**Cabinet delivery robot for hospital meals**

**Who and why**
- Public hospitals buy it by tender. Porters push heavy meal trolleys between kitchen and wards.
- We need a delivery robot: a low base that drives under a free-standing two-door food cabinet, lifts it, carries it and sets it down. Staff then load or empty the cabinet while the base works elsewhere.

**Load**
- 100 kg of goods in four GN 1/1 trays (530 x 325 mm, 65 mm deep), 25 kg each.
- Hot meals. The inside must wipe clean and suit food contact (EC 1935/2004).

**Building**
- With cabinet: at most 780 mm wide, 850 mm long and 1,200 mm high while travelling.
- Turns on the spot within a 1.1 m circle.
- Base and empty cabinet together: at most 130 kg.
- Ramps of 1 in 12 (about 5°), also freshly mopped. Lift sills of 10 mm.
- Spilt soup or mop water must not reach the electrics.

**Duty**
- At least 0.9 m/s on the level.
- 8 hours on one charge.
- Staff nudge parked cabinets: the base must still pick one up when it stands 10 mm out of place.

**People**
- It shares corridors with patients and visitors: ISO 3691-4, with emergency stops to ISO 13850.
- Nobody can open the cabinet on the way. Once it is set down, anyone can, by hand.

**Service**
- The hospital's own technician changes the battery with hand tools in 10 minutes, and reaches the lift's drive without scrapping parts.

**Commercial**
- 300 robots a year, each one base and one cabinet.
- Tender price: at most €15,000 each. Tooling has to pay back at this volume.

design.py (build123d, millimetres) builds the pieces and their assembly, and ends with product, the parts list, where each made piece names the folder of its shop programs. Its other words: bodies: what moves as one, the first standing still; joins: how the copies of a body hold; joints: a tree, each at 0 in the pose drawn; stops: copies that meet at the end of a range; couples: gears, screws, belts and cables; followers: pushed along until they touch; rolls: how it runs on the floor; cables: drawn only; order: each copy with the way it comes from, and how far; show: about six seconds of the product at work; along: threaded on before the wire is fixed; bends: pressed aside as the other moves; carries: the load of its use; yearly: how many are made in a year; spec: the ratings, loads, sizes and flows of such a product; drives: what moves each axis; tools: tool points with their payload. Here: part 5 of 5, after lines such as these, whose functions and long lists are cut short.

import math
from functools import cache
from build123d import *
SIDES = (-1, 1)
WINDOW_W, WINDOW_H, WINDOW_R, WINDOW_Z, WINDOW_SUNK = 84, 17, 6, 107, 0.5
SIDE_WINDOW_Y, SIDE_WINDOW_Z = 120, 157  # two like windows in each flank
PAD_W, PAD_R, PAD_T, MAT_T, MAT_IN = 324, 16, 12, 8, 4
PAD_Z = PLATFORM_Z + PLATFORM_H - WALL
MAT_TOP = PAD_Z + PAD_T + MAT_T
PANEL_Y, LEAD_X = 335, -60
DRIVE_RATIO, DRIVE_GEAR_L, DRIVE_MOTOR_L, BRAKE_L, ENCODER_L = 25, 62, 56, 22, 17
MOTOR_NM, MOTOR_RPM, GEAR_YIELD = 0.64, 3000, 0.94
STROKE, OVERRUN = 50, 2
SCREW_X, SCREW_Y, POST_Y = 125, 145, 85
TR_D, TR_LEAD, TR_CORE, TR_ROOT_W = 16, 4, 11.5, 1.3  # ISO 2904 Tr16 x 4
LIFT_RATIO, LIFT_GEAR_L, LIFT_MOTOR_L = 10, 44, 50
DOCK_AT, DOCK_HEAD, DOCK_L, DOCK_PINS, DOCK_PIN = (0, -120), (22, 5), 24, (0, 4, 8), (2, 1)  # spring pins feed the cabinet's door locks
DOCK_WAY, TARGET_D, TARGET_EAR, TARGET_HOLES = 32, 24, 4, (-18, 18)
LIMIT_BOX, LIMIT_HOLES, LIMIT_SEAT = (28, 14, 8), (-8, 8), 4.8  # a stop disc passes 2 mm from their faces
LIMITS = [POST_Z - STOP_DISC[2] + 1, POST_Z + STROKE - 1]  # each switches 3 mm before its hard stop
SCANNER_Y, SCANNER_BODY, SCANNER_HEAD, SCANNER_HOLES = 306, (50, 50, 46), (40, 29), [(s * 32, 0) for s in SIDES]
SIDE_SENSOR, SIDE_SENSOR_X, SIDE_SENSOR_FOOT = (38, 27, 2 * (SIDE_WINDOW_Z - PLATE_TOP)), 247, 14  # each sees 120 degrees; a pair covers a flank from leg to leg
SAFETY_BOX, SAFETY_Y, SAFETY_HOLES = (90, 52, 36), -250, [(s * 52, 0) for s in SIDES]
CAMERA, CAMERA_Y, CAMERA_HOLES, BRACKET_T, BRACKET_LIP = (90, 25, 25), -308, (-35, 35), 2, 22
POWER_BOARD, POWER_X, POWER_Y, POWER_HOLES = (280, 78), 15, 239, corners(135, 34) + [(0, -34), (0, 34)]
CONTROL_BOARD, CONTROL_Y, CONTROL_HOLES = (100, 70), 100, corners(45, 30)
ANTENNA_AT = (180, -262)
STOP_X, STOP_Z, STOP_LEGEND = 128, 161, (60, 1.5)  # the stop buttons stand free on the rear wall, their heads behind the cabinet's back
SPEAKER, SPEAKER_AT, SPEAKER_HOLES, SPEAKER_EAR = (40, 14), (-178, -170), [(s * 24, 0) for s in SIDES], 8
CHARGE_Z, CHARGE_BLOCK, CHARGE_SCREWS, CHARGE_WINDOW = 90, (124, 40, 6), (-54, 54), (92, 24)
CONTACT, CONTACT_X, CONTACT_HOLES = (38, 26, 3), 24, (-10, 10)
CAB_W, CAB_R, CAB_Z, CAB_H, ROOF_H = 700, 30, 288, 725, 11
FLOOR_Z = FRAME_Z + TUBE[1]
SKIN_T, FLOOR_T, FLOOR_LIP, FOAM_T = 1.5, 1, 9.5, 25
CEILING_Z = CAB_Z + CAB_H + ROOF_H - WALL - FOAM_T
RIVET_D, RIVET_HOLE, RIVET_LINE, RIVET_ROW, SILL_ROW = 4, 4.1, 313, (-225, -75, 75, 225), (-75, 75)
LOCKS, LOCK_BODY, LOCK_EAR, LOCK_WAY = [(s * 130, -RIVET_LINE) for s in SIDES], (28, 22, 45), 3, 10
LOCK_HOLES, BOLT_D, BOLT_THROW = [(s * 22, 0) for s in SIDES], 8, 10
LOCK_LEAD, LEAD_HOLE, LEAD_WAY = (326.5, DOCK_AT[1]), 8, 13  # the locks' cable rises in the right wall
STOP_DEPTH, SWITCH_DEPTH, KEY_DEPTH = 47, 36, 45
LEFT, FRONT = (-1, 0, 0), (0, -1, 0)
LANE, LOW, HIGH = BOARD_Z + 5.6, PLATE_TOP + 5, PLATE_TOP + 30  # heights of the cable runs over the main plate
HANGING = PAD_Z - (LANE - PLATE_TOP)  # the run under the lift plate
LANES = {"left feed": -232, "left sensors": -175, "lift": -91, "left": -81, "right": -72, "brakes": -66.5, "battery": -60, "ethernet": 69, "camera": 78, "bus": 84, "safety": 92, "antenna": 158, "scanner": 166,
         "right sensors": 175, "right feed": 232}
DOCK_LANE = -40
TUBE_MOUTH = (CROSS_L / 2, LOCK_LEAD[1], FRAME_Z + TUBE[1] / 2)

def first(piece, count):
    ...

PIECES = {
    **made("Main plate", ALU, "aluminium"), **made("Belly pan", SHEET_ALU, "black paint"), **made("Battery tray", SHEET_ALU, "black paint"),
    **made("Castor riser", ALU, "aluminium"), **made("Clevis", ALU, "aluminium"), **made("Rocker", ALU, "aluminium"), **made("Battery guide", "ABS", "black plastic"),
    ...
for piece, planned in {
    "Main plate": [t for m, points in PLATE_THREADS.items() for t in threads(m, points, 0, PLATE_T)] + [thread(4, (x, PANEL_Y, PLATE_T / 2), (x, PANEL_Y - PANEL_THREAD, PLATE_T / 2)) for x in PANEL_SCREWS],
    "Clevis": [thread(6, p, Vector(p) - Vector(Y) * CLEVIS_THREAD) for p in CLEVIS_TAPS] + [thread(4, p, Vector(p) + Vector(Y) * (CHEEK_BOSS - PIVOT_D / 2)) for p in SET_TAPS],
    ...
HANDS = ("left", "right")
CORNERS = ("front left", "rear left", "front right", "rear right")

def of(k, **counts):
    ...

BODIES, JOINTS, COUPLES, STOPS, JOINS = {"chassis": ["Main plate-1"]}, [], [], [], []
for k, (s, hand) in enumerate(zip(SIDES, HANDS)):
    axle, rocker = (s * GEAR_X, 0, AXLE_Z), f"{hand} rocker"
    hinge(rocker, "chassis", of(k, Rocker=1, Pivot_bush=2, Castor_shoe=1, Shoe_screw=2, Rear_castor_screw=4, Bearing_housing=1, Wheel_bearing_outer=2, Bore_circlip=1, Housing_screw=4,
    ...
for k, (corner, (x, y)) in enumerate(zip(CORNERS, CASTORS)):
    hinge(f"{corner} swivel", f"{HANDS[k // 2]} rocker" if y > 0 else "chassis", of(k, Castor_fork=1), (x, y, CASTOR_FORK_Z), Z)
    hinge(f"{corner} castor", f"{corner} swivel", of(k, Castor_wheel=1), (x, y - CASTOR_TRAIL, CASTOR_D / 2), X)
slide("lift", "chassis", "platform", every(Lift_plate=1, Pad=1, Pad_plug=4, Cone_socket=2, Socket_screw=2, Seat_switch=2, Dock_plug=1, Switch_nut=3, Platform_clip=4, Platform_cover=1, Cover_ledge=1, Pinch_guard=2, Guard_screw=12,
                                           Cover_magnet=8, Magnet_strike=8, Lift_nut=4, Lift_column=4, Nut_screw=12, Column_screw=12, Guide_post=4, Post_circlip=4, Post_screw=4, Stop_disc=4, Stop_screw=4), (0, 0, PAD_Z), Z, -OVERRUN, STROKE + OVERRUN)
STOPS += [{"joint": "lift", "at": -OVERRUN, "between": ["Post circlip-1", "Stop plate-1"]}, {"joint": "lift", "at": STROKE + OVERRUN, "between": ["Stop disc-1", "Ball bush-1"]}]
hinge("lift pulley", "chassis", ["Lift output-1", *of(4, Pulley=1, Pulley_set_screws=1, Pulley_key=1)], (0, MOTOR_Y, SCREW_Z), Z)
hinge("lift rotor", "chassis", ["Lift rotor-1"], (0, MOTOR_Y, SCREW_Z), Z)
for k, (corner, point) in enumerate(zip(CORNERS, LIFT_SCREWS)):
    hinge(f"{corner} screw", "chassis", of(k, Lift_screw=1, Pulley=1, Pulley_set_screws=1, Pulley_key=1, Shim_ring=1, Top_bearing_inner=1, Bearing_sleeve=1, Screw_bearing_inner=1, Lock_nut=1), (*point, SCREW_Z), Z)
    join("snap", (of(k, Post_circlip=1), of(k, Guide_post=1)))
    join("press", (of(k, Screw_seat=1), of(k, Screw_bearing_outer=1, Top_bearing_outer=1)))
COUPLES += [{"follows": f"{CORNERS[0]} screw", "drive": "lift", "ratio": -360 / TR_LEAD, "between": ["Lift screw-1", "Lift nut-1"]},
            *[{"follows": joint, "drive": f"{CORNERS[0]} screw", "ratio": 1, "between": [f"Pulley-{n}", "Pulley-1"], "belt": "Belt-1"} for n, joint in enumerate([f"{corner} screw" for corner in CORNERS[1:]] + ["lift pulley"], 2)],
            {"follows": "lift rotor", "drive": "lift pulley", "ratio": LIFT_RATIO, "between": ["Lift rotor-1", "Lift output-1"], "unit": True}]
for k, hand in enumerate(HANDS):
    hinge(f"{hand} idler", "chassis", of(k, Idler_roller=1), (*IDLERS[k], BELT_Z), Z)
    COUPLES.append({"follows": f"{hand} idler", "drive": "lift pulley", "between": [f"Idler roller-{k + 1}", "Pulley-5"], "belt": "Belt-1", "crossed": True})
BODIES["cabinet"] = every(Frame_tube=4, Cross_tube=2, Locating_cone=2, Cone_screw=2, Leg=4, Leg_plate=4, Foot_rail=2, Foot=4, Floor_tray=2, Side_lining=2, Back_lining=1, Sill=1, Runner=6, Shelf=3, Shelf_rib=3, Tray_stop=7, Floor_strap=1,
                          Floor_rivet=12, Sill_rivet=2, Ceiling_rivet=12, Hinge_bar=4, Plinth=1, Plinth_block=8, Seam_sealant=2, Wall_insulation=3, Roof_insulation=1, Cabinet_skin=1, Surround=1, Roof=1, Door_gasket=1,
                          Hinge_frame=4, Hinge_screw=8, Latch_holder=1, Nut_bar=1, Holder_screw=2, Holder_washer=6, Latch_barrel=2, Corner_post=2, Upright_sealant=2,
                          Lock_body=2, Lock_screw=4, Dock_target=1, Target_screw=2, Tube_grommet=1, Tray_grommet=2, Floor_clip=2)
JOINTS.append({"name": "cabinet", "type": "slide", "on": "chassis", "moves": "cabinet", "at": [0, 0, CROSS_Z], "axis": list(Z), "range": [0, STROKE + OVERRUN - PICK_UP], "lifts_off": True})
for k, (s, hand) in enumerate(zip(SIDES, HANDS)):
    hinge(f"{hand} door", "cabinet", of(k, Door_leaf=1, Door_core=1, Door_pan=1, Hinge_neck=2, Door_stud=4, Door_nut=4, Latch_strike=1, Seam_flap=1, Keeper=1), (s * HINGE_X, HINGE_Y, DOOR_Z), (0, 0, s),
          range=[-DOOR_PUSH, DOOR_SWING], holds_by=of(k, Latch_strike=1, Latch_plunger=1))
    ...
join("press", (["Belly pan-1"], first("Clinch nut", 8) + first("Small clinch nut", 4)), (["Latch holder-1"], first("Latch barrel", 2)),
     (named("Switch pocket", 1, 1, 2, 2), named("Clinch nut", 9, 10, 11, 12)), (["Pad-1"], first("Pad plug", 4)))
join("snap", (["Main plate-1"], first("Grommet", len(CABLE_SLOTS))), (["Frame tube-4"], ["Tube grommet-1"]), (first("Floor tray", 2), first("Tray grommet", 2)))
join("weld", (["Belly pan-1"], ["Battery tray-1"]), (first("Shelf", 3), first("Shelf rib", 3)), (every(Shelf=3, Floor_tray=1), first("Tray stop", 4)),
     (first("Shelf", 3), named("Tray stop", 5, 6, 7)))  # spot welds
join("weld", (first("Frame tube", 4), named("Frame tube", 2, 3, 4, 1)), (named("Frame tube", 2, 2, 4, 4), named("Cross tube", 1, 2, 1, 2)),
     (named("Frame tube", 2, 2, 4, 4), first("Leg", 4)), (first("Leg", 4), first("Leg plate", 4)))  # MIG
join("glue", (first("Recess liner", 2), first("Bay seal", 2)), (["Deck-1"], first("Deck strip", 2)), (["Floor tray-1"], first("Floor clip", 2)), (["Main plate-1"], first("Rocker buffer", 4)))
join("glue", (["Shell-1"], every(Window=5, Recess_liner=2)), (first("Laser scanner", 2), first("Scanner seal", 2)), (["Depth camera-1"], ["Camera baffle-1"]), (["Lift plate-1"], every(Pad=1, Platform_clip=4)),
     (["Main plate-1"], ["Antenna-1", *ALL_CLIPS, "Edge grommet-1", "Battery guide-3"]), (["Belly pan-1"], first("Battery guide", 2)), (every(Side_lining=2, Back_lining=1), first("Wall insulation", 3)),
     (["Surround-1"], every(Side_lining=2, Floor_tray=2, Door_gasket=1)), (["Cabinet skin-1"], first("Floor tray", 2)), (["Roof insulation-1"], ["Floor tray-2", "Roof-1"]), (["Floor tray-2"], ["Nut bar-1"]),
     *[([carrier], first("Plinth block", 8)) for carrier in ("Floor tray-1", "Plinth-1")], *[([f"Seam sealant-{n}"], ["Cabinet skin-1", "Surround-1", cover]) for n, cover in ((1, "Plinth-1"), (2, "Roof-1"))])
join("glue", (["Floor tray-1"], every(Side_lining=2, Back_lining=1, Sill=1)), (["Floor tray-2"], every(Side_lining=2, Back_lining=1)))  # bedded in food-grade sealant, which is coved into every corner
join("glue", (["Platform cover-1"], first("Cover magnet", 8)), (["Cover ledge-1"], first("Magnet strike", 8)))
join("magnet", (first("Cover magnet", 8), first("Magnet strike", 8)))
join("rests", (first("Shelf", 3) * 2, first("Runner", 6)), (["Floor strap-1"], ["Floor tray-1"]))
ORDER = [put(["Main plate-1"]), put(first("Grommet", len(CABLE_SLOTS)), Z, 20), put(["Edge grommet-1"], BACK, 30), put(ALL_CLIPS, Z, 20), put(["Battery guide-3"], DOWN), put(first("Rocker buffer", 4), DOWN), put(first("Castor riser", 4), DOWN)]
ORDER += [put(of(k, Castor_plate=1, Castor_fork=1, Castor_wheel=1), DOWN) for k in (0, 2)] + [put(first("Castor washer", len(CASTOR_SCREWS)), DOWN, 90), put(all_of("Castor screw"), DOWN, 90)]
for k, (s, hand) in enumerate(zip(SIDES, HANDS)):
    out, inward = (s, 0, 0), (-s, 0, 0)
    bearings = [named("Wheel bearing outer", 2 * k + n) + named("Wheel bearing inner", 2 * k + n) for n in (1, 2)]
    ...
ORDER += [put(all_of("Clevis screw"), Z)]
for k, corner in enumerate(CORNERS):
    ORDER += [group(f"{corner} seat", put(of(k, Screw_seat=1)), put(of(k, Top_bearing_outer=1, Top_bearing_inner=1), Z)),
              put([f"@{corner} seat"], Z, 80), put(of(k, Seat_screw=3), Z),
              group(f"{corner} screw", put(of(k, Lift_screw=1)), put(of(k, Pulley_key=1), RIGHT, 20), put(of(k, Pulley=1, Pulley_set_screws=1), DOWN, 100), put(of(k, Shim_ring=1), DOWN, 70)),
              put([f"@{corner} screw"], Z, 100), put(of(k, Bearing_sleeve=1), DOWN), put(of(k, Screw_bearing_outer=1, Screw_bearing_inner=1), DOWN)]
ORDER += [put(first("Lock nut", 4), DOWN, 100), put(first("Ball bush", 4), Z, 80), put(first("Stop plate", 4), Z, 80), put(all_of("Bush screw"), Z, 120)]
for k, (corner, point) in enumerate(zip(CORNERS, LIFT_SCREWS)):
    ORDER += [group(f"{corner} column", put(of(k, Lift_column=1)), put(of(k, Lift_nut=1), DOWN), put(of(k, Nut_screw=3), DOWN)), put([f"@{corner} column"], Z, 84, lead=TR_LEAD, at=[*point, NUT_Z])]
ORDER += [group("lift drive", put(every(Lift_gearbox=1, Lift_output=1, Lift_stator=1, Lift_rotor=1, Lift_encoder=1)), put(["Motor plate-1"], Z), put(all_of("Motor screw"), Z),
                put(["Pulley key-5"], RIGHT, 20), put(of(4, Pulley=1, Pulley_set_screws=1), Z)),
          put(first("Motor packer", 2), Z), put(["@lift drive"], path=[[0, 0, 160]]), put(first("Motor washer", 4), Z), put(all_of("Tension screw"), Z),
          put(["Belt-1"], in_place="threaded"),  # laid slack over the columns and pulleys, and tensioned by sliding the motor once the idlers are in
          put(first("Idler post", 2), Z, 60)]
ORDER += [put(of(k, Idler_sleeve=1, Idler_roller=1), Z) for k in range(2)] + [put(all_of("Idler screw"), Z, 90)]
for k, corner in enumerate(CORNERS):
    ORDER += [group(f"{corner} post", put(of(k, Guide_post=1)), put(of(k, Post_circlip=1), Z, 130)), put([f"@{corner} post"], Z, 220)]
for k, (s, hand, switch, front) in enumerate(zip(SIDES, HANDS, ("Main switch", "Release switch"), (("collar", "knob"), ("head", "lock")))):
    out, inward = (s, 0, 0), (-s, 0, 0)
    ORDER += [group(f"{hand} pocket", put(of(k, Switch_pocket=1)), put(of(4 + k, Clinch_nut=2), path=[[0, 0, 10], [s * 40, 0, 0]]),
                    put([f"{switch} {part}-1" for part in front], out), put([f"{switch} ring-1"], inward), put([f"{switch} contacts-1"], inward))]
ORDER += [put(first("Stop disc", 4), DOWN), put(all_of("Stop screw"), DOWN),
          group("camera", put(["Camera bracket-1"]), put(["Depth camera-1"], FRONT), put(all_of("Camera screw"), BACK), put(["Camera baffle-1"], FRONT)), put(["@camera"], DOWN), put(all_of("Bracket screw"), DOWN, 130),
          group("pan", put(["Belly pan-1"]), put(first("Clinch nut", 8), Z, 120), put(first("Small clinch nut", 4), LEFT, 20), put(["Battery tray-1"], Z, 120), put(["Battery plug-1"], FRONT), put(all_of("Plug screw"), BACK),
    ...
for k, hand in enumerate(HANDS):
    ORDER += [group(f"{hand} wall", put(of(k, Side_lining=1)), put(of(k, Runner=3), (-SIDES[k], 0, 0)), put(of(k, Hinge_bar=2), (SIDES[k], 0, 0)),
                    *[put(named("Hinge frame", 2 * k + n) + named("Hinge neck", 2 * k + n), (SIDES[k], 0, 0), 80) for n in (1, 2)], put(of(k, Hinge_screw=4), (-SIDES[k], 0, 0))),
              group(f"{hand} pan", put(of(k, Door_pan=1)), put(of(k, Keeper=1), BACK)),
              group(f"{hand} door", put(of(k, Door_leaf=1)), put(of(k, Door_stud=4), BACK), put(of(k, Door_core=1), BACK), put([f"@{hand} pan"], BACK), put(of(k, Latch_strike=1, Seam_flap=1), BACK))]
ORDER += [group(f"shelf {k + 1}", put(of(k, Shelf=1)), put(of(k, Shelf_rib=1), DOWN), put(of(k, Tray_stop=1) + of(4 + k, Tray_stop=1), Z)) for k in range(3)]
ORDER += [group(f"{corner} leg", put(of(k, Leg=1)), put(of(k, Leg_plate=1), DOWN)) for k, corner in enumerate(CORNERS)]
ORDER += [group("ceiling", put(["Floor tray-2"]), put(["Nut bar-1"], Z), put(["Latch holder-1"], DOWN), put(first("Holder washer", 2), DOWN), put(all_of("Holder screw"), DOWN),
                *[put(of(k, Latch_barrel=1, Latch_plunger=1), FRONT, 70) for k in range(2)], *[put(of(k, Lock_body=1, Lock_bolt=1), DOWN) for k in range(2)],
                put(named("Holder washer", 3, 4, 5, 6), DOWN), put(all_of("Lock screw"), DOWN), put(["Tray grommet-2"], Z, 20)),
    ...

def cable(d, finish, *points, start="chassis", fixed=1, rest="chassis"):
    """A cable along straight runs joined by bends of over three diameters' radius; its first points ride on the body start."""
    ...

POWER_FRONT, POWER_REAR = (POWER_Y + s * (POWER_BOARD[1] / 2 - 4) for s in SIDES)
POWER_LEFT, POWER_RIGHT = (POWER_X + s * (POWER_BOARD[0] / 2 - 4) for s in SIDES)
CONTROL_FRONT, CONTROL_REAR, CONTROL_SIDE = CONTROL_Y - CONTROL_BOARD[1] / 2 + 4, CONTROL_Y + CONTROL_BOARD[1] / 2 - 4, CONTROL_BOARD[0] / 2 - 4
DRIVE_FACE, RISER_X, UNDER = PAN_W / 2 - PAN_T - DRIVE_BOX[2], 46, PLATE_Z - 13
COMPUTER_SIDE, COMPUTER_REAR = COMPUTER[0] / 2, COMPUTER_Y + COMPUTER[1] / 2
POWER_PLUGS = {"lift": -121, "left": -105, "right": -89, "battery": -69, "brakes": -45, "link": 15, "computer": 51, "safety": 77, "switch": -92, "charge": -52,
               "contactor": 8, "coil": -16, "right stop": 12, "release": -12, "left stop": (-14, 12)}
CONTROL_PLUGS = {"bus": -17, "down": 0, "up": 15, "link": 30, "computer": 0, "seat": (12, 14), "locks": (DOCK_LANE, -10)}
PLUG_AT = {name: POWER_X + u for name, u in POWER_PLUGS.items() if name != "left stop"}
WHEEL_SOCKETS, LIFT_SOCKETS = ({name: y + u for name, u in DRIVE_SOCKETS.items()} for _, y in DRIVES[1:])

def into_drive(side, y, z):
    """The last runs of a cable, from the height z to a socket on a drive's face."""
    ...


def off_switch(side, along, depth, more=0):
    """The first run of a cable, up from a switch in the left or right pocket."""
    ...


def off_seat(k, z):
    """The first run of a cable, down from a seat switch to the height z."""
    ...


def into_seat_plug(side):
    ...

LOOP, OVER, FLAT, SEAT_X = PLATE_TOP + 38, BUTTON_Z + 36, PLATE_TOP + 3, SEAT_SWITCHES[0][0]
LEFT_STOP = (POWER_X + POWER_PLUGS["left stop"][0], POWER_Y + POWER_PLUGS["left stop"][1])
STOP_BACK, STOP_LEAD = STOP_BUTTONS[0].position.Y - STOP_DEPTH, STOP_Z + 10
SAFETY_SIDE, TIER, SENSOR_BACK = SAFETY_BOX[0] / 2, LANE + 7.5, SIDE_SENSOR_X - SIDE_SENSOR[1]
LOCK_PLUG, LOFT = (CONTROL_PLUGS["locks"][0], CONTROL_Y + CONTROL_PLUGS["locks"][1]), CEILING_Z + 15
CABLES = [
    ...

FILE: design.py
    *[cable(5, "black", (s * SAFETY_SIDE, SAFETY_Y + 10, TIER), (s * 120, SAFETY_Y + 10, TIER), (s * 150, -222, LANE), (LANES[f"{hand} feed"], -222, LANE), (LANES[f"{hand} feed"], -SIDE_WINDOW_Y - SIDE_SENSOR[0] / 2, LANE))
      for s, hand in zip(SIDES, HANDS)],  # side sensors, the rear ones looped through the front ones
    *[cable(5, "black", (s * SENSOR_BACK, -SIDE_WINDOW_Y, LANE), (LANES[f"{hand} sensors"], -SIDE_WINDOW_Y, LANE), (LANES[f"{hand} sensors"], SIDE_WINDOW_Y, LANE), (s * SENSOR_BACK, SIDE_WINDOW_Y, LANE))
      for s, hand in zip(SIDES, HANDS)],
    *[cable(4, "green", (s * SAFETY_SIDE, SAFETY_Y + 20, HIGH), (s * 85, -216, HIGH), (s * 85, -216, UNDER), *into_drive(s, WHEEL_SOCKETS["speed"], UNDER)) for s in SIDES],  # the wheels' speeds
    cable(5, "blue", (SCANNER_BODY[0] / 2, 18 - SCANNER_Y, LANE), (LANES["ethernet"], 18 - SCANNER_Y, LANE), (LANES["ethernet"], -30, LANE), (COMPUTER_SIDE, -30, LANE)),  # scanners: Ethernet
    cable(5, "blue", (SCANNER_BODY[0] / 2, SCANNER_Y - 16, FLAT + 2), (62, SCANNER_Y - 16, FLAT), (62, 255, FLAT), (28, 215, FLAT), (28, COMPUTER_REAR + 24, FLAT), (28, COMPUTER_REAR, LANE)),
    cable(4, "black", (CAMERA[0] / 2, CAMERA_Y - 8, WINDOW_Z), (LANES["camera"], CAMERA_Y - 8, WINDOW_Z), (LANES["camera"], -232, WINDOW_Z), (LANES["camera"], -232, LOW), (LANES["camera"], -48, LOW), (COMPUTER_SIDE, -48, LOW)),  # camera
    cable(4, "black", (ANTENNA_AT[0], ANTENNA_AT[1] + 22, LOW), (ANTENNA_AT[0], -232, LOW), (LANES["antenna"], -205, LOW), (LANES["antenna"], -12, LOW), (COMPUTER_SIDE, -12, LOW)),  # antenna
    cable(3, "black", (SPEAKER_AT[0] + 11, SPEAKER_AT[1] + 10, LANE - 2), (SPEAKER_AT[0] + 11, -45, LANE - 2), (SPEAKER_AT[0] + 11, -15, LOW), (-COMPUTER_SIDE, -15, LOW)),  # speaker
    *[cable(3, "grey", (100, POST_Y - LIMIT_BOX[0] / 2, z), (110, y, z), (110, y, LOW), (x, y, LOW), (x, CONTROL_Y + CONTROL_PLUGS[plug], LOW), (CONTROL_SIDE + 6, CONTROL_Y + CONTROL_PLUGS[plug], LANE - 1), (CONTROL_SIDE, CONTROL_Y + CONTROL_PLUGS[plug], LANE - 1))
      for z, y, x, plug in zip(LIMITS, (44, 51), (70, 76), ("down", "up"))],  # limit switches
    cable(3, "grey", *off_seat(0, 218), (SEAT_X, -110, 218), (SEAT_X, -85, HANGING), (SEAT_X, 25, HANGING), (SEAT_X, 150, 200), (SEAT_X / 4, 150, 192), *into_seat_plug(-1),
          start="platform", fixed=8),  # seat switches, each with a loop for the stroke
    cable(3, "grey", *off_seat(1, 205), (-SEAT_X, 50, 200), (-SEAT_X / 4, 50, 196), *into_seat_plug(1), start="platform", fixed=2),
    cable(3, "grey", (*DOCK_AT, PAD_Z + PAD_T - DOCK_L), (*DOCK_AT, 222), (DOCK_LANE, -105, 222), (DOCK_LANE, -80, HANGING), (DOCK_LANE, 25, HANGING), (DOCK_LANE, 135, 222), (DOCK_LANE, 135, 195),
          (*LOCK_PLUG, 185), (*LOCK_PLUG, LANE - 2), start="platform", fixed=8),  # dock, with a like loop
    cable(4, "grey", (TARGET_D / 2, DOCK_AT[1], FLOOR_Z - 7), *[(x, DOCK_AT[1], FLOOR_Z - 5) for x in (50, 220)], (250, *TUBE_MOUTH[1:]), (*LOCK_LEAD, TUBE_MOUTH[2]), (*LOCK_LEAD, LOFT),
          (LOCK_LEAD[0], -RIVET_LINE, LOFT), (LOCKS[1][0] + 2.5, -RIVET_LINE, LOFT), (LOCKS[1][0] + 2.5, -RIVET_LINE, CEILING_Z - FLOOR_T), start="cabinet", rest="cabinet"),  # door locks
    cable(4, "grey", *[(s * (LOCKS[1][0] - 2.5), -RIVET_LINE, z) for s, z in ((1, CEILING_Z - FLOOR_T), (1, LOFT), (-1, LOFT), (-1, CEILING_Z - FLOOR_T))], start="cabinet", rest="cabinet"),
    cable(5, "yellow", (-STOP_X, STOP_BACK, STOP_LEAD), (-STOP_X, LEFT_STOP[1], STOP_LEAD), (*LEFT_STOP, STOP_LEAD), (*LEFT_STOP, LANE + 3)),  # stop buttons
    cable(5, "yellow", (STOP_X, STOP_BACK, STOP_LEAD), (STOP_X, 276, STOP_LEAD), (185, 276, STOP_LEAD), (185, POWER_Y + POWER_PLUGS["right stop"], LANE - 1), (POWER_RIGHT, POWER_Y + POWER_PLUGS["right stop"], LANE - 1)),
    cable(4, "grey", *off_switch(1, 10, KEY_DEPTH), (194, POWER_Y + POWER_PLUGS["release"], OVER), (194, POWER_Y + POWER_PLUGS["release"], LANE - 1), (POWER_RIGHT, POWER_Y + POWER_PLUGS["release"], LANE - 1)),  # key switch
    *[cable(3, colour, (s * CONTACT_X - 10, PANEL_Y - 4, CHARGE_Z), (s * CONTACT_X - 10, PANEL_Y - 14, CHARGE_Z), (s * CONTACT_X - 10, PANEL_Y - 14, z), (LEAD_X + s * 4, PANEL_Y - 14, z), (LEAD_X + s * 4, PANEL_Y - 14, LOOP),
            (LEAD_X + s * 4, 215 + s * 3, LOOP), (x + 4, 215 + s * 3, LOOP), (x, 296, LOOP), (x, 296, LANE), (x, POWER_REAR - 4, LANE))
      for s, colour, z, x in zip(SIDES, ("black", "red"), (110, 115), (PLUG_AT["charge"] + 2.5, PLUG_AT["charge"] - 2.5))],  # charging contacts
]

WHEEL_NM = MOTOR_NM * DRIVE_RATIO * GEAR_YIELD
SCREW_YIELD = 0.33
LIFT_N = MOTOR_NM * LIFT_RATIO * GEAR_YIELD * SCREW_YIELD * math.tau / (TR_LEAD / 1000)
GOODS_KG, CABINET_KG = 100, 60

product = {
    "name": "Cabinet delivery robot",
    "yearly": 300,
    "pieces": PIECES,
    "bodies": BODIES,
    "joins": JOINS,
    "joints": JOINTS,
    "stops": STOPS,
    "couples": COUPLES,
    "followers": [{"joint": "cabinet", "between": ["Cross tube-1", "Pad-1"], "toward": -1}, *[{"joint": f"{hand} plunger", "between": of(k, Latch_plunger=1, Latch_strike=1), "toward": 1} for k, hand in enumerate(HANDS)]],
    "bends": [["Door gasket-1", leaf] for leaf in first("Door leaf", 2)],
    "rolls": {"along": list(FRONT), "wheels": [[f"{hand} wheel", f"Tyre-{k + 1}"] for k, hand in enumerate(HANDS)] + [[f"{corner} castor", f"Castor wheel-{k + 1}"] for k, corner in enumerate(CORNERS)]},
    "drives": [*[{"joint": f"{hand} wheel", "by": of(k, Drive_stator=1, Drive_rotor=1), "rated": round(WHEEL_NM), "peak": 40, "speed": MOTOR_RPM * 6 / DRIVE_RATIO, "brake": True} for k, hand in enumerate(HANDS)],
               {"joint": "lift", "by": ["Lift stator-1", "Lift rotor-1"], "rated": round(LIFT_N - 50, -2), "peak": round(1.5 * LIFT_N, -2), "speed": MOTOR_RPM / LIFT_RATIO * TR_LEAD / 60},
               *[{"joint": f"{hand} bolt", "by": of(k, Lock_body=1, Lock_bolt=1), "rated": 0.5, "peak": 1, "speed": 50} for k, hand in enumerate(HANDS)]],
    "tools": [{"on": "Pad-1", "at": [0, 0, MAT_TOP], "payload_kg": GOODS_KG + CABINET_KG}],
    "carries": [{"on": [shelf], "newtons": 250} for shelf in first("Shelf", 3)] + [{"on": ["Floor tray-1"], "newtons": 250}],
    "cables": CABLES,
    "order": ORDER,
    "show": [{"move": {"lift": STROKE}, "seconds": 2.5}, {"move": {f"{hand} bolt": BOLT_THROW for hand in HANDS}, "seconds": 0.2},
             {"move": {"roll": 150, **{f"{corner} swivel": 180 for corner in CORNERS}}, "seconds": 0.6}, {"move": {"roll": 700}, "seconds": 1},
             {"move": {f"{hand} bolt": 0 for hand in HANDS}, "seconds": 0.2}, {"move": {"lift": 0}, "seconds": 2.5}, {"move": {"left door": 105, "right door": 105}, "seconds": 1.2}],
    "spec": {"grams": 100000, "size": [CAB_W, None, CAB_Z + CAB_H + ROOF_H], "volts": 48, "watts": 118, "run_hours": 8},
}
